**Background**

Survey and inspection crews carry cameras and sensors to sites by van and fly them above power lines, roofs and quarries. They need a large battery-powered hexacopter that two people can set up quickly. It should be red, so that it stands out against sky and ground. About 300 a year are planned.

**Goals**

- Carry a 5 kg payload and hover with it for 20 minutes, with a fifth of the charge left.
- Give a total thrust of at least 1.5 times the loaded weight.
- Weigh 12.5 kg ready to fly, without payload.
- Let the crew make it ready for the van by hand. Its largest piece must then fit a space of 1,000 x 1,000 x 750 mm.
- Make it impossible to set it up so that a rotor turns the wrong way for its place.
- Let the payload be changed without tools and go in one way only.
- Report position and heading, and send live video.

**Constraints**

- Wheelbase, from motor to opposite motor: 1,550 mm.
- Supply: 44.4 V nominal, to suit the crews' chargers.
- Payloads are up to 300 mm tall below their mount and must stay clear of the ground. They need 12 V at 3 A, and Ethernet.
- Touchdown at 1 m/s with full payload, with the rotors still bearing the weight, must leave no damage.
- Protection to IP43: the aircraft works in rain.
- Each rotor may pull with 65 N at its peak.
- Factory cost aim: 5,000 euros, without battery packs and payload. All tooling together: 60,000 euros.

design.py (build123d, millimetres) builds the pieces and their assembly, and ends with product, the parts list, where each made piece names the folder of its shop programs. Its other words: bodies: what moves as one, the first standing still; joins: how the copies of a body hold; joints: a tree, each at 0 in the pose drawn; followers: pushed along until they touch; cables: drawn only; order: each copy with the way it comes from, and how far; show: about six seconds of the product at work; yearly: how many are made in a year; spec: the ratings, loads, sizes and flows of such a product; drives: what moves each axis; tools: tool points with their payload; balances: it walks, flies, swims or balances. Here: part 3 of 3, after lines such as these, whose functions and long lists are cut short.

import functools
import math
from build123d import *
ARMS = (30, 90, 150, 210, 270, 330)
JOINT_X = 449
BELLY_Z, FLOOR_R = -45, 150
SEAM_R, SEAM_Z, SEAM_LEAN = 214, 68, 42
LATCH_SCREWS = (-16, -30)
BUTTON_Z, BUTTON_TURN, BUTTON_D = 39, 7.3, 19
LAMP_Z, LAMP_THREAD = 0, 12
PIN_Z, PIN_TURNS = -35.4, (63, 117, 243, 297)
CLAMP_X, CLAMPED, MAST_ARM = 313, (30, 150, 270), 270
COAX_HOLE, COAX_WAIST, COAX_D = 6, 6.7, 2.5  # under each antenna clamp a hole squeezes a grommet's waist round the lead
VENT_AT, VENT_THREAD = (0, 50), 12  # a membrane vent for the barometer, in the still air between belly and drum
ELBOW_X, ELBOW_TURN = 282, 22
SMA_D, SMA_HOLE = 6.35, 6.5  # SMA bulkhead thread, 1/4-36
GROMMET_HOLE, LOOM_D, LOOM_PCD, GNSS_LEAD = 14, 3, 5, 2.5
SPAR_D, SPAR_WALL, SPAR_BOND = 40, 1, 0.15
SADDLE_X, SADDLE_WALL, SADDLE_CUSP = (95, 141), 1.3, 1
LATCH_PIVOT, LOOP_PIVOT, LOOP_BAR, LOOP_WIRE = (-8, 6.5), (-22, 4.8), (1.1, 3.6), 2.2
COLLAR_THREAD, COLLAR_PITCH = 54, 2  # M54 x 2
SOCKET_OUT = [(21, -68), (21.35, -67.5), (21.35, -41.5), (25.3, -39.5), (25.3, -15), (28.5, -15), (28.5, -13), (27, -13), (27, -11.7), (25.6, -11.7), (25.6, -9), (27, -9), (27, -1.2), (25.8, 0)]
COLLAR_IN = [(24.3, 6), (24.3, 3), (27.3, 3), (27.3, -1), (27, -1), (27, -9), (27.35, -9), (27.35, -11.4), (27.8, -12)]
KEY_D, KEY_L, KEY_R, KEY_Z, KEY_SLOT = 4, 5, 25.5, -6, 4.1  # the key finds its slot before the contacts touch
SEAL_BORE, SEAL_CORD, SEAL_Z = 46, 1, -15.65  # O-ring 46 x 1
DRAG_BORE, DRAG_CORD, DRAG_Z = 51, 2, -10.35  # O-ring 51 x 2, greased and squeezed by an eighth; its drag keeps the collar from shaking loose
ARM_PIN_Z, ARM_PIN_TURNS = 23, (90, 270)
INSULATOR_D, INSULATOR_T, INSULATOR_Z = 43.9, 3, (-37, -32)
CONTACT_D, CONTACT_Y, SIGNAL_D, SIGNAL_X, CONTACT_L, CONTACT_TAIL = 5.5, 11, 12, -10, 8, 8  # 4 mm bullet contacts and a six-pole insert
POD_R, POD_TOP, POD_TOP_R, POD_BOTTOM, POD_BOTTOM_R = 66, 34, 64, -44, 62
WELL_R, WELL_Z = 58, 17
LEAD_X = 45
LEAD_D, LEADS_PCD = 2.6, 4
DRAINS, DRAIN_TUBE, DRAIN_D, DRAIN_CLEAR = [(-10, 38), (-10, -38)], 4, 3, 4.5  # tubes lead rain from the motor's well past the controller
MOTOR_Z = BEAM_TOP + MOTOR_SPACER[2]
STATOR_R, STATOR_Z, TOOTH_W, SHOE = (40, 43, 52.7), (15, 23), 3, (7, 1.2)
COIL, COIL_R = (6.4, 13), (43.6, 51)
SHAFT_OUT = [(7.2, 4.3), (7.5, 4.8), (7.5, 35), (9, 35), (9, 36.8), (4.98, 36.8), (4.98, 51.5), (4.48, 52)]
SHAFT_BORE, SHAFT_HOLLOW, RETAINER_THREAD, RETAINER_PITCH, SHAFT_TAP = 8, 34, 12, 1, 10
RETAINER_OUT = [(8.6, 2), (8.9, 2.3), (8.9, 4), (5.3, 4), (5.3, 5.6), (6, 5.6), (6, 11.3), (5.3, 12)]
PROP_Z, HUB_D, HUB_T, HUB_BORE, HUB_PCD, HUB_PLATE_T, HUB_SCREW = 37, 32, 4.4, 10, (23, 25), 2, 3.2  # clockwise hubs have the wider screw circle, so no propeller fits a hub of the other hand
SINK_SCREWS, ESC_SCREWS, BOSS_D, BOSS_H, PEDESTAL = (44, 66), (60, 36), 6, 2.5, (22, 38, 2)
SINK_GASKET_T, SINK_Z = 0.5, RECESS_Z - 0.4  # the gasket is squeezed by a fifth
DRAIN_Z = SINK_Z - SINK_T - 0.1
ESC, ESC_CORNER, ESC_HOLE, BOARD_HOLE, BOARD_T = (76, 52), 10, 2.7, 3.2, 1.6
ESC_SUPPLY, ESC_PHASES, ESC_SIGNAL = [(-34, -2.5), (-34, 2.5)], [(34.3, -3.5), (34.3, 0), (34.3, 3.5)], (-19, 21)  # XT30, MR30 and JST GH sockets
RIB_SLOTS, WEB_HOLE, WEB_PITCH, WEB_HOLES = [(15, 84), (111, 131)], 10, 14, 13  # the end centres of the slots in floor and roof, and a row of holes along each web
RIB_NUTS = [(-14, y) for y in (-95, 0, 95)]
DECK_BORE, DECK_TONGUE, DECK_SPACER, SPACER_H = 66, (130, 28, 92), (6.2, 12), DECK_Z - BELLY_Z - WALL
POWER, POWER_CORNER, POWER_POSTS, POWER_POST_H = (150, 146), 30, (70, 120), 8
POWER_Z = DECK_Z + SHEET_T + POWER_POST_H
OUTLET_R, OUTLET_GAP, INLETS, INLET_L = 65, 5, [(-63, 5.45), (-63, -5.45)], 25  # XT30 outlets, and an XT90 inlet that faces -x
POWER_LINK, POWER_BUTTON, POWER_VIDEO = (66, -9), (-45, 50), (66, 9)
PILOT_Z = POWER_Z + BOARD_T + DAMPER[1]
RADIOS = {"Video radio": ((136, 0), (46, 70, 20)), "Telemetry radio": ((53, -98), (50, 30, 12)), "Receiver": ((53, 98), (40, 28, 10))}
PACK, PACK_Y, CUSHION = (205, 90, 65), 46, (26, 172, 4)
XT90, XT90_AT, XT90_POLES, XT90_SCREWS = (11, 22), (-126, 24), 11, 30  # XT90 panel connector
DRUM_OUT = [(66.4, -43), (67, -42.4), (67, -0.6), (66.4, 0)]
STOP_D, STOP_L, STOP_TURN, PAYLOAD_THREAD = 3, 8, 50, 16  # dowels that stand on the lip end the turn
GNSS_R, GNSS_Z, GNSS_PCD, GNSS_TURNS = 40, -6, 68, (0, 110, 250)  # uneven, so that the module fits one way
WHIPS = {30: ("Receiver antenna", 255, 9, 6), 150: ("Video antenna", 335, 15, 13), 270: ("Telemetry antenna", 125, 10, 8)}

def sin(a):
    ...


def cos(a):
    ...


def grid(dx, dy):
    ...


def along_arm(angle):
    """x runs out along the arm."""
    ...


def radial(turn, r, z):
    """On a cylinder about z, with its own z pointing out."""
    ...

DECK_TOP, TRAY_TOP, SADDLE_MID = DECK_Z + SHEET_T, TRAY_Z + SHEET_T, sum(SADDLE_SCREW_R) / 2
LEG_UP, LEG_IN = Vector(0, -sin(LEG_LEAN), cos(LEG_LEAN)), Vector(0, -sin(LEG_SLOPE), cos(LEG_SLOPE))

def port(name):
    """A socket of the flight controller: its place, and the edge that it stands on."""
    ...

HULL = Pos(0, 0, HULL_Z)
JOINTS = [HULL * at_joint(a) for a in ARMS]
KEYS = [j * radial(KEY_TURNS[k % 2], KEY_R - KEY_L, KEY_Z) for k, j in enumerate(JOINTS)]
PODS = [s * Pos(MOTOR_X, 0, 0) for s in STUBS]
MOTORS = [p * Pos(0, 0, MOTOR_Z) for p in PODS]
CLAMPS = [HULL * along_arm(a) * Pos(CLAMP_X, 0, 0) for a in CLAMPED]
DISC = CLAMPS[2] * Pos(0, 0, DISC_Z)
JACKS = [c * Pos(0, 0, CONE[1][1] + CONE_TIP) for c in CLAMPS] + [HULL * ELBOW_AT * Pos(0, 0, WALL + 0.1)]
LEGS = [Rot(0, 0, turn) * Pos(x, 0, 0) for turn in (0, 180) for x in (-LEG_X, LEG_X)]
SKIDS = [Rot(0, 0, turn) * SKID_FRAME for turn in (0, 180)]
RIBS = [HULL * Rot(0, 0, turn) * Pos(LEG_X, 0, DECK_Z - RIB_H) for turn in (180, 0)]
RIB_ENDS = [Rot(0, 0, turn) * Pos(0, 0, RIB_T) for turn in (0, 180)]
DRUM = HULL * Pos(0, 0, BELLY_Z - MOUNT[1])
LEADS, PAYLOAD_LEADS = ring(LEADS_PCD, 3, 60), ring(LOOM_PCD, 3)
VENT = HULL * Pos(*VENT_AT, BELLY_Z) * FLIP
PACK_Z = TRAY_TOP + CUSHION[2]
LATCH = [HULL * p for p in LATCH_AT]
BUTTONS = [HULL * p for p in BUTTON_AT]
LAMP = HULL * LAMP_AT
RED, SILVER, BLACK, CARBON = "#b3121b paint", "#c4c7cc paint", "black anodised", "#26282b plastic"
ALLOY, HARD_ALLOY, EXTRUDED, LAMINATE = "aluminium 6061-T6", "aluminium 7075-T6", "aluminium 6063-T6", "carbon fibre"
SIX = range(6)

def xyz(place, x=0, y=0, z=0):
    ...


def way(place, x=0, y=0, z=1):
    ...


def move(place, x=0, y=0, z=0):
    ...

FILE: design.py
def of(piece, k, count=1):
    """The names of a piece's copies on arm, leg, latch or clamp number k."""
    return [f"{piece}-{k * count + n + 1}" for n in range(count)]


def one(piece, k=0):
    return f"{piece}-{k + 1}"


def made(folder, material, finish, **more):
    return {"folder": folder, "material": material, "finish": finish, **more}


def bought(name, material, finish, grams, **more):
    return {"bought": name, "material": material, "finish": finish, "grams": grams, **more}


def black_screw(size):
    return {"bought": size, "finish": "blackened steel"}


def thread(male, d, pitch, z0, z1, x=0, y=0):
    return {"male": male, "d": d, "pitch": pitch, "from": [x, y, z0], "to": [x, y, z1]}


def antenna(name, grams):
    return bought(name + ", SMA 1/4-36", "ABS", "black plastic", grams, threads=[thread(False, SMA_D, SMA_PITCH, 0, -7.5)])


SMA_PITCH = 25.4 / 36
LATCH_UNIT, STATOR_UNIT = "stainless draw latch 45 mm", "wound stator 105 x 8, 36 slots, 100 rpm/V, 44 V 25 A"
MOUNT_UNIT, VIDEO_ROD = "two-piece rubber mount 16 mm, 6 mm bore, for a 10 mm hole", "rod antenna 2.4 GHz 8 dBi"
PIECES = {
    "Hull": made("hull", "PA6", RED),
    "Lid": made("lid", "PC", RED),
    "Arm": made("arm", "PA6", RED),
    "Saddle": made("saddle", EXTRUDED, "aluminium"),
    **{name: made(folder, ALLOY, BLACK, threads=[thread(True, COLLAR_THREAD, COLLAR_PITCH, 0, SOCKET_OUT[-3][1])]) for name, folder in (("Socket", "socket"), ("Socket CW", "socket_cw"))},
    "Spigot": made("spigot", ALLOY, BLACK),
    "Spigot CW": made("spigot_cw", ALLOY, BLACK),
    "Collar": made("collar", ALLOY, BLACK, threads=[thread(False, COLLAR_THREAD, COLLAR_PITCH, COLLAR_IN[5][1], COLLAR_IN[4][1])]),
    "Insulator": made("insulator", "phenolic laminate", "#8a4a1c plastic"),
    "Motor mount": made("motor_mount", EXTRUDED, "aluminium"),
    "Motor base": made("motor_base", ALLOY, BLACK),
    "Bell": made("bell", ALLOY, BLACK),
    "Bell CW": made("bell_cw", ALLOY, BLACK),
    "Flux ring": made("flux_ring", "mild steel S235", "black paint"),
    "Shaft": made("shaft", "stainless steel 420", "stainless steel", threads=[thread(False, RETAINER_THREAD, RETAINER_PITCH, SHAFT_OUT[0][1], SHAFT_OUT[0][1] + SHAFT_TAP)]),
    "Retainer": made("retainer", HARD_ALLOY, "aluminium", threads=[thread(True, RETAINER_THREAD, RETAINER_PITCH, RETAINER_OUT[-1][1], RETAINER_OUT[5][1])]),
    "Bearing spacer": made("bearing_spacer", ALLOY, "aluminium"),
    "Hub plate": made("hub_plate", ALLOY, BLACK),
    "Hub plate CW": made("hub_plate_cw", ALLOY, BLACK),
    "Heat sink": made("heat_sink", ALLOY, BLACK),
    "Sink gasket": made("sink_gasket", "rubber EPDM", "black rubber"),
    "Speed controller": made("speed_controller", "FR4", "green plastic"),
    "Power board": made("power_board", "FR4", "green plastic"),
    "Flight controller": made("flight_controller", "FR4", "green plastic"),
    "Floor rib": made("floor_rib", ALLOY, "aluminium"),
    "Crush block": made("crush_block", ALLOY, "aluminium"),
    "Leg socket": made("leg_socket", ALLOY, BLACK),
    "Leg": made("leg", HARD_ALLOY, BLACK),
    "Tee half": made("tee_half", "PA6-GF30", "black plastic"),
    "Payload drum": made("payload_drum", ALLOY, BLACK),
    "Deck": made("deck", ALLOY, "aluminium"),
    "Battery tray": made("battery_tray", ALLOY, "aluminium"),
    "Cushion": made("cushion", "foam", "black foam"),
    "Lower clamp": made("lower_clamp", "ASA", SILVER),
    "Upper clamp": made("upper_clamp", "ASA", SILVER),
    "Mast clamp": made("mast_clamp", "ASA", SILVER),
    "Mast": made("mast", ALLOY, "aluminium"),
    "Disc dish": made("disc_dish", "ASA", SILVER),
    "Disc cap": made("disc_cap", "ASA", SILVER),
    "Spar": bought("roll-wrapped carbon tube 40 x 38, 315 long", LAMINATE, CARBON, 60),
    "Arm tube": bought("roll-wrapped carbon tube 48 x 46, 260 long, cross-drilled and painted", LAMINATE, RED, 60),
    "Skid": bought("roll-wrapped carbon tube 12 x 10, 850 long, cross-drilled", LAMINATE, CARBON, 46),
    "Propeller CCW": bought("carbon propeller 28 x 9.2, anticlockwise, balanced", LAMINATE, CARBON, 85),
    "Propeller CW": bought(f"carbon propeller 28 x 9.2, clockwise, balanced, drilled to order on a {HUB_PCD[1]} mm circle", LAMINATE, CARBON, 85),
    "Gasket": bought("self-adhesive EPDM sponge strip 7 x 3, closed cell, 60 kPa at 25 %", "foam", "black foam", 5),
    "Stator core": bought(STATOR_UNIT, "electrical steel M270-35A", "#4d7a55 paint", 115),
    "Winding": bought(STATOR_UNIT, "copper", "copper", 60),
    "Magnet ring": bought("motor magnet ring 110 x 8, NdFeB N42SH, 42 poles", "steel", "nickel", 32),
    "Bearing outer ring": {"bought": "BEARING 6802", "grams": 4.8},
    "Bearing inner ring": {"bought": "BEARING 6802", "grams": 2.4},
    "Power socket": bought("4 mm gold bullet socket, 60 A", "brass C360", "gold", 1.5),
    "Power pin": bought("4 mm gold bullet plug, 60 A", "brass C360", "gold", 3),
    "Signal socket": bought("six-pole circular socket insert, 12 mm", "PBT-GF30", "gold", 2),
    "Signal plug": bought("six-pole circular plug insert, 12 mm", "PBT-GF30", "gold", 3),
    "Key pin": {"bought": f"ISO2338 {KEY_D}x{KEY_L}"},
    "Joint seal": {"bought": f"ORING {SEAL_BORE}x{SEAL_CORD}", "material": "rubber NBR"},
    "Collar seal": {"bought": f"ORING {DRAG_BORE}x{DRAG_CORD}", "material": "rubber NBR"},
    "Drain tube": bought(f"nylon tube {DRAIN_TUBE} x {DRAIN_D}, {WELL_Z - DRAIN_Z:.0f} long", "PA12", "black plastic", 0.4),
    "Thermal pad": bought("thermal gap pad 22 x 38 x 0.5", "silicone", "grey rubber", 1),
    "Motor grommet": bought("three-lead sealing grommet for a 14 mm hole, 1.5 grip, 2.6 mm leads", "rubber EPDM", "black rubber", 1),
    "Floor grommet": bought("three-lead sealing grommet for a 14 mm hole, 1.5 grip, 3 mm leads", "rubber EPDM", "black rubber", 1),
    "Mast grommet": bought("sealing grommet for a 14 mm hole, 1.5 grip, 2.5 mm cable", "rubber EPDM", "black rubber", 1),
    "Coax grommet": bought("sealing grommet for a 6 mm hole, 1.5 grip, 2.5 mm cable", "rubber EPDM", "black rubber", 0.3),
    "Vent": bought("membrane vent M12x1, IP67", "PA6", "black plastic", 2, threads=[thread(True, VENT_THREAD, 1, 0, -7)]),
    "Vent nut": bought("panel nut M12x1", "PA6", "black plastic", 0.5, threads=[thread(False, VENT_THREAD, 1, 0, 3)]),
    "Latch base": bought(LATCH_UNIT, "stainless steel 304", "stainless steel", 9, threads=[thread(False, 3, 0.5, 0, 2.5, x) for x in LATCH_SCREWS]),
    "Latch lever": bought(LATCH_UNIT, "stainless steel 304", "stainless steel", 7),
    "Latch loop": bought(LATCH_UNIT, "stainless steel 304", "stainless steel", 2.5),
    "Keeper": bought("keeper for the draw latch", "stainless steel 304", "stainless steel", 5),
    "Power button": bought("19 mm latching push button, lit, IP67, 60 V 2 A", "stainless steel 304", "stainless steel", 18, threads=[thread(True, BUTTON_D, 1, 0, -14)]),
    "Safety button": bought("19 mm momentary push button, IP67, 60 V 2 A", "stainless steel 304", "stainless steel", 18, threads=[thread(True, BUTTON_D, 1, 0, -14)]),
    "Button nut": bought("panel nut M19x1", "stainless steel 304", "stainless steel", 3, threads=[thread(False, BUTTON_D, 1, 0, 3)]),
    "Status lamp": bought("domed LED panel lamp 32 mm, 5 V 0.3 W", "PC", "white plastic", 6, threads=[thread(True, LAMP_THREAD, 1, 0, -16)]),
    "Lamp nut": bought("panel nut M12x1", "PA6", "black plastic", 0.5, threads=[thread(False, LAMP_THREAD, 1, 0, 3)]),
    "Skid cap": bought("rubber end cap for 12 mm tube", "rubber EPDM", "black rubber", 3.5),
    "Drum isolator": bought(MOUNT_UNIT, "rubber CR", "black rubber", 3),
    "Drum buffer": bought(MOUNT_UNIT, "rubber CR", "black rubber", 2),
    "Isolator sleeve": bought("round spacer 6 x 4.2 x 45", ALLOY, "aluminium", 1.8),
    "Isolator washer": bought("wide washer 4.3 x 16 x 1", "stainless steel 304", "stainless steel", 1.5),
    "Controller damper": bought("rubber mount 8 x 15, M3 both ends", "silicone", "#d8dadc rubber", 1.5, threads=[thread(False, 3, 0.5, 0, 6), thread(False, 3, 0.5, 15, 9)]),
    "Payload socket": bought("twelve-pole panel socket M16, 12 V 5 A, with Ethernet, serial and trigger leads", "PBT-GF30", "black plastic", 10, threads=[thread(True, PAYLOAD_THREAD, 1, -2, 5)]),
    "Payload socket nut": bought("panel nut M16x1", "PA6", "black plastic", 0.5, threads=[thread(False, PAYLOAD_THREAD, 1, 0, 3)]),
    "Deck spacer": bought(f"round spacer 12 x 6.2 x {SPACER_H:g}", "PA6", "black plastic", 1.6),
    "Pack stop": bought("round spacer 10 x 3.2 x 14", "PA6", "black plastic", 1.1),
    "Motor spacer": bought("round spacer 8 x 4.3 x 3", ALLOY, "aluminium", 0.3),
    "Foot spacer": bought("round spacer 7 x 3.2 x 2", ALLOY, "aluminium", 0.2),
    "Board pillar": bought("hexagon pillar M3 x 8, male and female", ALLOY, "aluminium", 0.6, threads=[thread(True, 3, 0.5, 0, -7), thread(False, 3, 0.5, POWER_POST_H, 2)]),
    "Video radio": bought("video link 2.4 GHz, Ethernet input, two antenna ports, 12 V 6 W", ALLOY, BLACK, 90),
    "Telemetry radio": bought("telemetry modem 900 MHz, 5 V 2 W", ALLOY, BLACK, 25),
    "Receiver": bought("14-channel control receiver, 5 V 0.4 W", ALLOY, BLACK, 14),
    "GNSS module": bought("GNSS receiver with patch antenna and compass, 5 V 0.5 W", "FR4", "green plastic", 45),
    "Battery pack": bought("lithium polymer pack 6S 22.2 V 22 Ah 25 C, with protection board, 150 A fuse and thermistor", "PVC", "#9aa0a6 plastic", 2500),
    "Battery strap": bought("hook-and-loop strap 25 mm", "fabric", "black fabric", 12),
    "Battery socket": bought("XT90 panel connector, 90 A, 120 A peak", "PA6", "#e8b818 plastic", 11, threads=[thread(False, 3, 0.5, 0, 4, 0, side * XT90_SCREWS / 2) for side in (-1, 1)]),
    "Battery plug": bought("XT90 anti-spark plug, 90 A, 120 A peak", "PA6", "#e8b818 plastic", 9),
    "Antenna jack": bought("SMA bulkhead jack 1/4-36, IP67", "brass C360", "gold", 3, threads=[thread(True, SMA_D, SMA_PITCH, 0, -11)]),
    "Angle jack": bought("SMA bulkhead jack 1/4-36, right angle", "brass C360", "gold", 4, threads=[thread(True, SMA_D, SMA_PITCH, 0, -11)]),
    "Jack nut": bought("SMA panel nut 1/4-36", "brass C360", "gold", 0.5, threads=[thread(False, SMA_D, SMA_PITCH, 0, 2)]),
    "Receiver antenna": antenna("whip antenna 433 MHz", 18),
    "Antenna coupling": {**antenna(VIDEO_ROD, 10), "material": "brass C360", "finish": "nickel", "threads": []},
    "Video antenna": antenna(VIDEO_ROD, 32),
    "Telemetry antenna": antenna("rod antenna 900 MHz", 12),
    "Elbow antenna": antenna("elbow antenna 2.4 GHz with a swivel nut", 13),
    "Latch washer": {"bought": "ISO7089 M3"},
    "Keeper nut": {"bought": "ISO10511 M3"},
    "Pack stop nut": {"bought": "ISO10511 M3"},
    "Isolator nut": {"bought": "ISO10511 M4"},
    "Isolator screw": {"bought": "ISO4762 M4x55", "finish": "stainless steel"},
    "Bayonet stop": {"bought": f"ISO2338 {STOP_D}x{STOP_L}"},
    "Tee nut": black_screw("ISO10511 M3"),
    "Board nut": {"bought": "ISO10511 M3"},
    "Pod nut": bought("knurled broaching nut M3 for plastics, 4.2 hole", "stainless steel 304", "stainless steel", 0.3, threads=[thread(False, 3, 0.5, -1.4, 1.5)]),
    "Rib nut": {"bought": "CLINCH M3"},
    "Radio nut": {"bought": "CLINCH M3"},
    "Clamp screw": {"bought": "TAPPING 2.9x13", "finish": "stainless steel"},
    "GNSS screw": {"bought": "TAPPING 2.9x13", "finish": "stainless steel"},
    # Every machine screw without a nylon-insert nut goes in with medium threadlocker, which also seals those through the heat sinks; not drawn
    **{name: black_screw("ISO7380 " + size) for name, size in {"Keeper screw": "M3x8", "Socket screw": "M3x5", "Spigot screw": "M3x5", "Sink screw": "M3x6", "Foot screw": "M3x12", "Leg screw": "M3x20", "Tee bolt": "M3x25"}.items()},
    **{name: {"bought": "ISO7380 " + size, "finish": "stainless steel"} for name, size in {
        "Latch screw": "M3x5", "Motor screw": "M4x12", "Hub screw": "M3x12", "Controller screw": "M2.5x5", "Saddle screw": "M3x6", "Deck screw": "M3x6", "Pack stop screw": "M3x20",
        "Radio screw": "M3x6", "Board screw": "M3x6", "Damper screw": "M3x6", "Tray screw": "M3x6", "Battery socket screw": "M3x6"}.items()},
}


def handed(piece, k):
    """Arms 1, 3 and 5 turn anticlockwise; the others have pieces of their own."""
    return one(piece + " CW" if k % 2 else piece, k // 2)


def propeller(k):
    return one("Propeller CW" if k % 2 else "Propeller CCW", k // 2)


def arm_copies(k):
    single = ("Arm", "Arm tube", "Motor mount", "Key pin", "Joint seal", "Signal plug", "Motor grommet", "Motor base", "Stator core", "Winding", "Heat sink", "Sink gasket", "Thermal pad", "Speed controller")
    several = {"Power pin": 2, "Spigot screw": 2, "Drain tube": 2, "Bearing outer ring": 2, "Motor spacer": 4, "Motor screw": 4, "Controller screw": 4, "Pod nut": 4, "Sink screw": 4}
    return [one(p, k) for p in single] + [handed("Spigot", k), one("Insulator", 6 + k)] + [name for p, n in several.items() for name in of(p, k, n)]


def rotor_copies(k):
    # Each bell is balanced with its shaft and magnets to G 6.3 by dabs of epoxy putty under the spokes; not drawn
    single = ("Flux ring", "Magnet ring", "Shaft", "Retainer", "Bearing spacer")
    return [handed("Bell", k), handed("Hub plate", k), propeller(k)] + [one(p, k) for p in single] + of("Bearing inner ring", k, 2) + of("Hub screw", k, 4)


def arm_joins(k):
    # Carbon and anodised aluminium are bonded with epoxy, primed nylon with methacrylate, the motor's pieces with a heat-proof epoxy; the thermal pad only clings
    glued = [("Spar", "Saddle"), ("Motor mount", "Arm tube"), ("Arm", "Arm tube"), ("Signal socket", "Insulator"), ("Stator core", "Motor base"), ("Thermal pad", "Heat sink"),
             ("Magnet ring", "Flux ring"), ("Retainer", "Shaft")]  # the retainer by threadlocker
    socket, spigot, bell, plug = handed("Socket", k), handed("Spigot", k), handed("Bell", k), one("Insulator", 6 + k)
    return ([[one(a, k), one(b, k), "glue"] for a, b in glued]
            + [[socket, c, "glue"] for c in ("Hull-1", one("Spar", k), one("Insulator", k))] + [[spigot, c, "glue"] for c in (one("Arm tube", k), plug)]
            + [[c, one("Insulator", k), "glue"] for c in of("Power socket", k, 2)] + [[c, plug, "glue"] for c in (*of("Power pin", k, 2), one("Signal plug", k))]
            + [[c, one("Arm", k), "glue"] for c in of("Drain tube", k, 2) + of("Motor spacer", k, 4)] + [[c, one("Heat sink", k), "glue"] for c in of("Controller screw", k, 4)]
            + [[one("Flux ring", k), bell, "glue"], [one("Key pin", k), spigot, "press"], [one("Shaft", k), bell, "press"]] + [[c, one("Motor base", k), "press"] for c in of("Bearing outer ring", k, 2)]
            + [[c, one("Arm", k), "press"] for c in (*of("Pod nut", k, 4), one("Motor grommet", k))])  # the grommet by its lips


JOINS = [
    *[join for k in SIX for join in arm_joins(k)],
    ["Gasket-1", "Hull-1", "glue"],
    *[[c, one("Floor rib", k), "press"] for k in (0, 1) for c in of("Rib nut", k, len(RIB_NUTS))],
    # Toughened epoxy, put in through the rib's end and window, fills the gaps between the posts and the webs and roof; four waxed screws hold each block down while it cures.
    *[[c, one("Floor rib", k), "glue"] for k in (0, 1) for c in of("Crush block", k, 2)],
    *[[c, "Deck-1", "press"] for c in of("Radio nut", 0, 6)],
    *[[c, "Payload drum-1", "press"] for c in of("Bayonet stop", 0, 3)],
    *[[c, "Hull-1", "press"] for c in (*of("Foot spacer", 0, 16), "Floor grommet-1")],  # the grommet by its lips
    ["Antenna coupling-1", "Video antenna-1", "press"],
    *[[one("Leg", k), one("Leg socket", k), "glue"] for k in range(4)],
    *[[one("Skid cap", k), one("Skid", k // 2), "press"] for k in range(4)],
    *[[c, "Battery tray-1", "glue"] for c in of("Cushion", 0, 2)],
    *[[strap, pack, "tie"] for strap in of("Battery strap", 0, 2) for pack in of("Battery pack", 0, 2)],  # closed by hook and loop
    *[[one("Battery plug", k), one("Battery socket", k), "press"] for k in (0, 1)],  # held by its sprung contacts and pulled by hand
    ["Mast-1", "Mast clamp-1", "glue"], ["Disc dish-1", "Mast-1", "glue"],
]

COLLAR_TURNS = 4.5
AXES = [
    *[{"name": f"arm {k + 1}", "type": "slide", "on": "frame", "moves": f"arm {k + 1}", "at": xyz(JOINTS[k]), "axis": way(JOINTS[k]), "range": [0, 40], "comes_out": True,
       "after": {f"collar {k + 1}": 360 * COLLAR_TURNS}} for k in SIX],
    *[{"name": f"collar {k + 1}", "type": "screw", "on": "frame", "moves": f"collar {k + 1}", "at": xyz(JOINTS[k]), "axis": way(JOINTS[k]), "pitch": COLLAR_PITCH,
       "range": [0, 360 * COLLAR_TURNS], "comes_out": True, "holds_by": [one("Collar seal", k), one("Collar", k)]} for k in SIX],
    *[{"name": f"rotor {k + 1}", "type": "hinge", "on": f"arm {k + 1}", "moves": f"rotor {k + 1}", "at": xyz(MOTORS[k], z=STATOR_Z[0]), "axis": way(MOTORS[k], z=-1 if k % 2 else 1)} for k in SIX],
    # A latch stays shut because its loop pulls 2.4 past the pivot and the lever lies on its base; the gasket is its spring
    *[{"name": f"latch {k + 1}", "type": "hinge", "on": "frame", "moves": f"latch {k + 1}", "at": xyz(p, LATCH_PIVOT[0], 0, LATCH_PIVOT[1]), "axis": way(p, 0, 1, 0), "range": [0, 100],
       "holds_by": [one("Latch lever", k), one("Latch base", k)]} for k, p in enumerate(LATCH)],
    *[{"name": f"loop {k + 1}", "type": "hinge", "on": f"latch {k + 1}", "moves": f"loop {k + 1}", "at": xyz(p, LOOP_PIVOT[0], 0, LOOP_PIVOT[1]), "axis": way(p, 0, -1, 0), "range": [0, 170], "holds_by": "hand"} for k, p in enumerate(LATCH)],  # shut, it lies in its keeper's hook
    # Shut, the lid is held by the two latches; the hand holds it only when they are open
    {"name": "lid", "type": "slide", "on": "frame", "moves": "lid", "at": xyz(HULL, z=SEAM_Z), "axis": [0, 0, 1], "range": [0, 100], "comes_out": True, "holds_by": "hand", "after": {"latch 1": 100, "latch 2": 100}},
]


# ---------------------------------------------------------------- order of assembly
def put(copies, place=HULL, x=0, y=0, z=1, travel=60):
    return {"put": [copies] if isinstance(copies, str) else copies, "from": way(place, x, y, z), "travel": travel}


def through_hatch(copies, place, *moves):
    """Put in from inside: the given moves take it clear of its seat, toward the middle and up through the hatch."""
    end = Vector(xyz(place)) + sum((Vector(m) for m in moves), Vector())
    return {"put": [copies] if isinstance(copies, str) else copies, "path": [*moves, [round(-end.X, 3), round(-end.Y, 3), 0], [0, 0, 300]]}


def group(name, first, *steps):
    return {"group": name, "steps": [{"put": [first] if isinstance(first, str) else first}, *steps]}


def arm_steps(k):
    joint, pod, plug = JOINTS[k], PODS[k], one("Insulator", 6 + k)
    outer, inner = of("Bearing outer ring", k, 2), of("Bearing inner ring", k, 2)
    return [
        group(f"bell {k + 1}", handed("Bell", k), put(one("Shaft", k), pod), put(one("Flux ring", k), pod, z=-1), put(one("Magnet ring", k), pod, z=-1)),
        group(f"motor {k + 1}", one("Motor base", k), put([outer[1], inner[1]], pod), put(one("Bearing spacer", k), pod, z=-1), put([outer[0], inner[0]], pod, z=-1),
              put([one("Stator core", k), one("Winding", k)], pod), put(f"@bell {k + 1}", pod), put(one("Retainer", k), pod, z=-1)),
        group(f"plug {k + 1}", plug, put([*of("Power pin", k, 2), one("Signal plug", k)], joint, z=-1)),
        group(f"spigot {k + 1}", handed("Spigot", k), put(one("Key pin", k), KEYS[k]), put(one("Joint seal", k), joint, z=-1), put(f"@plug {k + 1}", joint, z=-1)),
        group(f"controller {k + 1}", one("Heat sink", k), put(one("Sink gasket", k), pod), put(one("Thermal pad", k), pod), put(one("Speed controller", k), pod), put(of("Controller screw", k, 4), pod)),
        group(f"pod {k + 1}", one("Arm", k), *[{"put": [c], "path": [move(pod, z=4), move(pod, -x, -y), move(pod, z=-60)]} for c, (x, y) in zip(of("Pod nut", k, 4), grid(*SINK_SCREWS))]),
        group(f"arm {k + 1}", one("Arm tube", k), put(one("Motor mount", k), joint), put(f"@pod {k + 1}", joint, travel=180),
              put(one("Collar", k), joint, z=-1), put(f"@spigot {k + 1}", joint, z=-1, travel=90),
              *[put(c, joint * radial(t, 0, 0), travel=90) for c, t in zip(of("Spigot screw", k, 2), ARM_PIN_TURNS)],
              put(of("Motor spacer", k, 4), pod), put(one("Motor grommet", k), pod), put(of("Drain tube", k, 2), pod, travel=90), put(f"@motor {k + 1}", pod),
              put(of("Motor screw", k, 4), pod, z=-1, travel=110), put(f"@controller {k + 1}", pod, z=-1), put(of("Sink screw", k, 4), pod, z=-1)),
    ]


def socket_steps(k):
    joint = JOINTS[k]
    return [
        group(f"insert {k + 1}", one("Insulator", k), put([*of("Power socket", k, 2), one("Signal socket", k)], joint)),
        group(f"socket {k + 1}", handed("Socket", k), put(one("Spar", k), joint, z=-1), put(f"@insert {k + 1}", joint, travel=80)),
        put(f"@socket {k + 1}", joint, travel=400), put(one("Collar seal", k), joint),
        *[put(c, joint * radial(t, 0, 0), travel=150) for c, t in zip(of("Socket screw", k, 4), PIN_TURNS)],
    ]


def rib_steps(k):
    rib, slot = RIBS[k], sum(RIB_SLOTS[0]) / 2
    nuts = [{"put": [c], "path": [move(rib, z=-4), move(rib, -x, math.copysign(slot, y) - y), move(rib, z=-60)]} for c, (x, y) in zip(of("Rib nut", k, len(RIB_NUTS)), RIB_NUTS)]
    blocks = [put(c, rib * end, 0, 1, 0) for c, end in zip(of("Crush block", k, 2), RIB_ENDS)]
    return [group(f"rib {k + 1}", one("Floor rib", k), *nuts, *blocks), through_hatch(f"@rib {k + 1}", rib, [0, 0, 35])]


def gear_steps(side):
    skid, legs = SKIDS[side], (2 * side, 2 * side + 1)
    steps = []
    for k in legs:
        steps += [put(of("Foot spacer", k, 4), z=-1), put(one("Leg socket", k), z=-1), put(of("Foot screw", k, 4), z=-1), put(one("Leg", k), LEGS[k], *-LEG_IN, travel=80), put(one("Leg screw", k), LEGS[k], 1, 0, 0)]
    steps += [put(one("Skid", side), skid, 0, -1, 0)]
    for k in legs:
        steps += [put(of("Tee half", k, 2)[0], skid), put(of("Tee half", k, 2)[1], skid, z=-1), put(of("Tee bolt", k, 4), skid, z=-1), put(of("Tee nut", k, 4), skid)]
    return steps + [put(c, skid, x, 0, 0) for c, x in zip(of("Skid cap", side, 2), (1, -1))]


def clamp_steps(k):
    clamp = CLAMPS[k]
    return [
        group(f"jack {k + 1}", one("Lower clamp", k), put(one("Antenna jack", k), clamp, travel=80), put(one("Jack nut", k), clamp, z=-1)),
        put(one("Coax grommet", k), clamp, z=-1), put(f"@jack {k + 1}", clamp, z=-1), put("Mast clamp-1" if k == 2 else one("Upper clamp", k), clamp), put(of("Clamp screw", k, 4), clamp, travel=120),
        put([one(WHIPS[CLAMPED[k]][0])] + ["Antenna coupling-1"] * (k == 1), clamp, z=-1, travel=30),
    ]


def panel_steps():
    fittings = [("Power button-1", "Button nut-1", BUTTONS[0]), ("Safety button-1", "Button nut-2", BUTTONS[1]), ("Status lamp-1", "Lamp nut-1", LAMP)]
    steps = [step for part, nut, place in fittings for step in (put(part, place, travel=120), through_hatch(nut, place, move(place, z=-34)))]
    for k, place in enumerate(LATCH):
        steps += [put([one("Latch base", k), one("Latch lever", k), one("Latch loop", k)], place, travel=120)]
        steps += [through_hatch(c, place * Pos(x, 0, 0), move(place, z=-25)) for piece in ("Latch washer", "Latch screw") for c, x in zip(of(piece, k, 2), LATCH_SCREWS)]
    return steps


ORDER = [
    {"put": ["Hull-1"]},
    *rib_steps(0), *rib_steps(1),
    through_hatch("Angle jack-1", JACKS[3], move(JACKS[3], z=25)), put("Jack nut-4", JACKS[3], z=-1),
    *panel_steps(),
    *gear_steps(0), *gear_steps(1),
    put("Floor grommet-1", z=-1), put("Mast grommet-1", CLAMPS[2]), put("Vent-1", VENT), put("Vent nut-1", travel=200), put(of("Deck spacer", 0, 4), travel=200),
    group("deck", "Deck-1", put(of("Radio nut", 0, 6), z=-1), put(of("Saddle", 0, 6)), put(of("Saddle screw", 0, 24), z=-1),
          put([one(name) for name in RADIOS]), put(of("Radio screw", 0, 6)), put(of("Board pillar", 0, 4)), put(of("Board nut", 0, 4), z=-1)),
    put("@deck", travel=200), put(of("Deck screw", 0, 6), travel=200),
    *[step for k in SIX for step in socket_steps(k)],
    group("drum", "Payload drum-1", put(of("Bayonet stop", 0, 3), z=-1), put("Payload socket-1", z=-1), put("Payload socket nut-1"), put(of("Drum isolator", 0, 4)), put(of("Drum buffer", 0, 4), z=-1)),
    put(of("Isolator screw", 0, 4), travel=200), put(of("Isolator sleeve", 0, 4), z=-1), put("@drum", z=-1), put(of("Isolator washer", 0, 4), z=-1), put(of("Isolator nut", 0, 4), z=-1),
    group("power", "Power board-1", put(of("Controller damper", 0, 4)), put(of("Damper screw", 0, 4), z=-1)),
    put("@power", travel=200), put(of("Board screw", 0, 4), travel=200),
    put("Flight controller-1", travel=200), put(of("Damper screw", 1, 4), travel=200),
    group("tray", "Battery tray-1", put(of("Cushion", 0, 2)), put(of("Battery socket", 0, 2)), put(of("Battery socket screw", 0, 4), z=-1),
          put(of("Pack stop", 0, 4)), put(of("Pack stop screw", 0, 4)), put(of("Pack stop nut", 0, 4), z=-1)),
    put("@tray", travel=200), put(of("Tray screw", 0, 24), travel=200),
    *[step for k in range(3) for step in clamp_steps(k)], put("Elbow antenna-1", JACKS[3], z=-1, travel=30),
    group("disc", "Disc dish-1", put("GNSS module-1", DISC), put("Disc cap-1", DISC), put(of("GNSS screw", 0, 3), DISC, z=-1)),
    put("Mast-1", DISC), put("@disc", DISC),
    put("Gasket-1"),
    *[step for k in SIX for step in (*arm_steps(k), put(f"@arm {k + 1}", JOINTS[k], travel=80))],
    *[step for k in SIX for step in (put(propeller(k), PODS[k]), put(handed("Hub plate", k), PODS[k]), put(of("Hub screw", k, 4), PODS[k]))],
    put(of("Battery pack", 0, 2), travel=200), {"put": of("Battery strap", 0, 2), "in_place": "threaded"}, put(of("Battery plug", 0, 2), travel=200),
    group("lid", "Lid-1", *[step for k, p in enumerate(LATCH) for step in (put(one("Keeper", k), p), put(of("Keeper screw", k, 2), p), put(of("Keeper nut", k, 2), p, z=-1))]),
    {**put("@lid", travel=150), "aside": {one("Latch loop", k): move(p, z=20) for k, p in enumerate(LATCH)}},
]

# ---------------------------------------------------------------- wiring
# 44.4 V, 27 A at the hover and 42 A with the payload: two fused packs in series, through XT90 plugs and 8 AWG leads to the power board's XT90 inlet,
# its solid-state switch and its shunt, by which the flight controller holds the sum to 110 A. A resistor fills the capacitors before that switch closes.
# 44.4 V, 21 A peak for each arm, behind a 30 A fuse of its own: a 14 AWG pair from an XT30 outlet through the arm's two bullet contacts to the XT30 plug of its
# speed controller, and three 16 AWG phases from a keyed MR30 plug to the winding. A shunt on the controller cuts each pulse off at 24 A.
# 12 V, 5 A, from a converter behind the power board's 5 A fuse: video radio 0.5 A, payload socket 3 A at most.
# 5 V, 5 A, from a second converter: flight controller, and through it receiver, telemetry radio, GNSS module and lamp.
# The payload socket's twelve poles: two for 12 V, four for Ethernet to the video radio, six to the flight controller (5 V, serial both ways, trigger, release, ground).
# Each speed controller takes its throttle from the flight controller through the arm's six-pole insert. It reads the rotor's place from the
# back EMF and brakes through its bridge, so there is no encoder and no brake.
# The power button feeds the gates of the main switch: released, it cuts all drives. The safety button has the flight controller free the six throttle lines.
# The looms go in with the pieces that they end on, with 60 mm of slack in each pod so that its controller can be lowered and unplugged; drawn without it
UP, DOWN, OUT, IN = (0, 0, 1), (0, 0, -1), (1, 0, 0), (-1, 0, 0)
POWER_TOP, PILOT_TOP, ESC_TOP = POWER_Z + BOARD_T, PILOT_Z + BOARD_T, SINK_Z + BOSS_H + BOARD_T

TAIL = INSULATOR_T + CONTACT_TAIL
STUB_TAIL, ARM_TAIL = JOINT_X + INSULATOR_Z[0] + INSULATOR_T - TAIL, JOINT_X + INSULATOR_Z[1] + TAIL
POLE_COLOURS, COAX = {1: "red rubber", -1: "black rubber"}, (COAX_D, "#b08050 rubber")
OFF_SPAR, BEND_R, LOOP_R, LOOP_Z, UNDER_BOARD = SPAR_D / 2 + 1.5, 8, 160, -18.5, (DECK_TOP + POWER_Z) / 2


def cable(d, finish, *stops, body="frame"):
    return {"d": d, "finish": finish, "through": [[body, xyz(place, *at), way(place, *heading)] for place, at, heading in stops]}


def stub(angle):
    return HULL * along_arm(angle)


def from_port(name, rise=14):
    """Out of a socket of the flight controller and over its edge."""
    x, y, side = port(name)
    return [(HULL, (x, y, PILOT_TOP), UP), (HULL, (x + rise * cos(side), y + rise * sin(side), PILOT_TOP + rise), (cos(side), sin(side), 0))]


def on_radio(name, x, y, heading=DOWN, z=None):
    (u, v), size = RADIOS[name]
    return HULL, (u + x, v + y, DECK_TOP + (size[2] if z is None else z)), heading


def along_spar(angle, side, up):
    """Between a spar and its stub, and out through the stub's top (1) or floor (-1) at the clamp."""
    place, slant = stub(angle), (cos(20), -side * sin(20), 0)
    return [(place, (CLAMP_X - 90, side * 14, up * 19), OUT), (place, (CLAMP_X - 45, side * 11, up * 20), OUT),
            (place, (CLAMP_X - BEND_R * slant[0], -BEND_R * slant[1], up * OFF_SPAR), slant), (place, (CLAMP_X, 0, up * (OFF_SPAR + BEND_R)), (0, 0, up))]


def to_jack(k, side):
    return [*along_spar(CLAMPED[k], side, -1), (JACKS[k], (0, 0, 8), DOWN)]


def round_deck(sense, *angles):
    """Outside the saddles and under the spars."""
    return [(HULL * Rot(0, 0, a), (LOOP_R, 0, LOOP_Z), (0, sense, 0)) for a in angles]


def from_payload(k, *stops):
    x, y = PAYLOAD_LEADS[k]
    return cable(LOOM_D, "black rubber", (DRUM, (x, y, 8), UP), (HULL, (x, y, BELLY_Z + 10), UP), *stops)


def arm_cables(k):
    a, pod, body = ARMS[k], PODS[k], f"arm {k + 1}"
    lane, arm, cables = HULL * Rot(0, 0, a), stub(a), []
    for side, pad in zip((-1, 1), ESC_SUPPLY):
        y, gap = side * CONTACT_Y, side * OUTLET_GAP / 2
        cables += [cable(3.5, POLE_COLOURS[side], (lane, (OUTLET_R, gap, POWER_TOP), UP), (lane, (OUTLET_R + 16, gap, POWER_TOP + 16), OUT), (arm, (240, y, 0), OUT), (arm, (STUB_TAIL, y, 0), OUT)),
                   cable(3.5, POLE_COLOURS[side], (arm, (ARM_TAIL, y, 0), OUT), (pod, (pad[0] - 18, pad[1], 0), OUT), (pod, (*pad, -18), DOWN), (pod, (*pad, ESC_TOP), DOWN), body=body)]
    cables += [cable(3, "grey rubber", *from_port(a), (lane, (SADDLE_X[0] - 5, 0, PILOT_TOP + 14), OUT), (arm, (240, 0, -SIGNAL_X), OUT), (arm, (STUB_TAIL, 0, -SIGNAL_X), OUT)),
               cable(3, "grey rubber", (arm, (ARM_TAIL, 0, -SIGNAL_X), OUT), (pod, (-POD_R, 8, 5), OUT), (pod, (-30, 10, -8), (1, 0.3, -1)), (pod, (*ESC_SIGNAL, ESC_TOP), DOWN), body=body)]
    coil = MOTOR_Z + (sum(STATOR_Z) - COIL[1]) / 2 - 1
    for (x, y), pad, colour in zip(LEADS, (ESC_PHASES[2], ESC_PHASES[1], ESC_PHASES[0]), ("yellow", "blue", "orange")):
        cables += [cable(LEAD_D, colour + " rubber", (pod, (LEAD_X + x, y, coil), DOWN), (pod, (LEAD_X + x, y, WELL_Z - 5), DOWN), (pod, (*pad, ESC_TOP), DOWN), body=body)]
    return cables


def battery_cables():
    x, under, link, cables = XT90_AT[0], TRAY_TOP - 10, XT90_AT[1] - XT90_POLES / 2, []
    for side, (u, v) in zip((1, -1), INLETS):
        for pole in (1, -1):
            y = side * XT90_AT[1] + pole * XT90_POLES / 2
            cables += [cable(6, POLE_COLOURS[pole], (HULL, (-PACK[0] / 2, y, PACK_Z + 47), IN), (HULL, (x, y, TRAY_TOP + 26), DOWN))]
        y = side * (XT90_AT[1] + XT90_POLES / 2)
        cables += [cable(6, POLE_COLOURS[side], (HULL, (x, y, under), DOWN), (HULL, (u - INLET_L, v, POWER_TOP + 4), (1, -0.2 * side, 0)), (HULL, (u, v, POWER_TOP + 3), OUT))]
    return cables + [cable(6, "blue rubber", *[(HULL, (x, link * cos(t), under - link * sin(t)), (0, -sin(t), -cos(t))) for t in range(0, 181, 45)])]


CABLES = [
    *[c for k in SIX for c in arm_cables(k)],
    *battery_cables(),
    cable(3, "black rubber", (BUTTONS[0], (0, 0, -30), DOWN), (HULL, (XT90_AT[0] - 10, 9, -5), OUT), (HULL, (-85, 22, 7), (1, 1, 0)), (HULL, (POWER_BUTTON[0] - 12, POWER_BUTTON[1] - 6, 3), (1, 0.6, -0.6)),
          (HULL, (*POWER_BUTTON, POWER_TOP), DOWN)),
    cable(3, "black rubber", *from_port("safety"), (HULL, (XT90_AT[0], -7, -5), IN), (BUTTONS[1], (0, 0, -30), UP)),
    cable(3, "black rubber", *from_port("lamp"), (HULL, (XT90_AT[0], 2, -5), IN), (LAMP, (0, 0, -16), UP)),
    cable(3, "red rubber", *from_port("power"), (HULL, (*POWER_LINK, POWER_TOP), DOWN)),
    cable(3, "red rubber", (HULL, (*POWER_VIDEO, POWER_TOP), UP), (HULL, (92, 11, 10), OUT), on_radio("Video radio", -17, 12)),
    cable(3, "grey rubber", *from_port("video"), (HULL, (100, 2, PILOT_TOP + 14), OUT), on_radio("Video radio", -12, 0)),
    cable(3, "grey rubber", *from_port("telemetry"), (HULL, (39, -82, 9), (0.4, -1, -0.4)), on_radio("Telemetry radio", -8, 0)),
    cable(3, "grey rubber", *from_port("receiver"), (HULL, (39, 82, 9), (0.4, 1, -0.4)), on_radio("Receiver", -8, 0)),
    cable(GNSS_LEAD, "black rubber", *from_port("gnss", 19), (HULL, (34, -92, 20), (0.3, -1, 0)), (HULL, (34, -145, 22), (-0.1, -1, 0)), *along_spar(MAST_ARM, 1, 1), (DISC, (0, 0, GNSS_Z - 3), UP)),
    from_payload(2, (HULL, (*PAYLOAD_LEADS[2], POWER_Z), UP)),
    from_payload(0, (HULL, (16, 0, UNDER_BOARD), OUT), (HULL, (80, 8, UNDER_BOARD), OUT), on_radio("Video radio", -23, 8, OUT, UNDER_BOARD - DECK_TOP)),
    from_payload(1, (HULL, (0, 16, UNDER_BOARD), (0.1, 1, 0)), (HULL, (13, 68, UNDER_BOARD), (0, 1, 0)), (HULL, (13, 84, -3), UP), *[(p, at, [-v for v in to]) for p, at, to in from_port("payload")[::-1]]),
    cable(*COAX, on_radio("Receiver", 20, 6, OUT, 6), (HULL, (125, 112, -15), (1, 0.2, 0.1)), *to_jack(0, 1)),
    cable(*COAX, on_radio("Video radio", 18, 35, (0, 1, 0), 7), *round_deck(1, 30, 60, 90, 120), *to_jack(1, -1)),
    cable(*COAX, on_radio("Telemetry radio", -14, -15, (0, -1, 0), 6), *to_jack(2, 1)),
    cable(*COAX, on_radio("Video radio", 18, -35, (0, -1, 0), 7), *round_deck(-1, 330, 300), (stub(MAST_ARM), (ELBOW_X - 50, 0, -25), OUT), (JACKS[3], (-10, 0, 4.5), OUT)),
]

product = {
    "name": "Industrial hexacopter, 1,550 mm",
    "yearly": 300,
    "pieces": PIECES,
    "bodies": {
        "frame": ["Hull-1"],
        **{f"arm {k + 1}": arm_copies(k) for k in SIX},
        **{f"collar {k + 1}": [one("Collar", k)] for k in SIX},
        **{f"rotor {k + 1}": rotor_copies(k) for k in SIX},
        **{f"latch {k + 1}": [one("Latch lever", k)] for k in (0, 1)},
        **{f"loop {k + 1}": [one("Latch loop", k)] for k in (0, 1)},
        "lid": ["Lid-1", *of("Keeper", 0, 2), *of("Keeper screw", 0, 4), *of("Keeper nut", 0, 4)],
    },
    "joins": JOINS,
    "joints": AXES,
    "followers": [{"joint": f"loop {k + 1}", "between": [one("Latch loop", k), one("Keeper", k), "Hull-1", "Gasket-1"], "toward": -1} for k in (0, 1)],
    # A rotor lifts 32 N with 1.06 N m at 2,400 rpm, the hover with 5 kg, and 66 N with its peak torque at 3,450 rpm; it reaches 3,700 rpm in a climb.
    "drives": [{"joint": f"rotor {k + 1}", "by": [one("Stator core", k), one("Magnet ring", k)], "rated": 1.1, "peak": 2.2, "speed": 3700 * 6, "brake": False} for k in SIX],
    "tools": [{"on": "Payload drum-1", "at": xyz(DRUM, z=DRUM_OUT[0][1]), "payload_kg": 5}],
    "balances": True,
    "cables": CABLES,
    "order": ORDER,
    "show": [
        {"move": {f"rotor {k + 1}": 180 for k in SIX}, "seconds": 1.5},
        {"move": {f"rotor {k + 1}": 1440 for k in SIX}, "seconds": 2.5, "steady": True},
        {"move": {f"rotor {k + 1}": 2880 if k % 2 else 2520 for k in SIX}, "seconds": 2, "steady": True},
    ],
    "spec": {
        "grams": 12500,
        "volts": 44.4,
        "ip": 43,
        "loads": [*[{"on": one("Motor base", k), "newtons": 65, "way": way(MOTORS[k]), "at": xyz(MOTORS[k])} for k in (0, 1)], {"on": "Payload drum-1", "newtons": 50, "way": [0, 0, -1]}],
    },
}
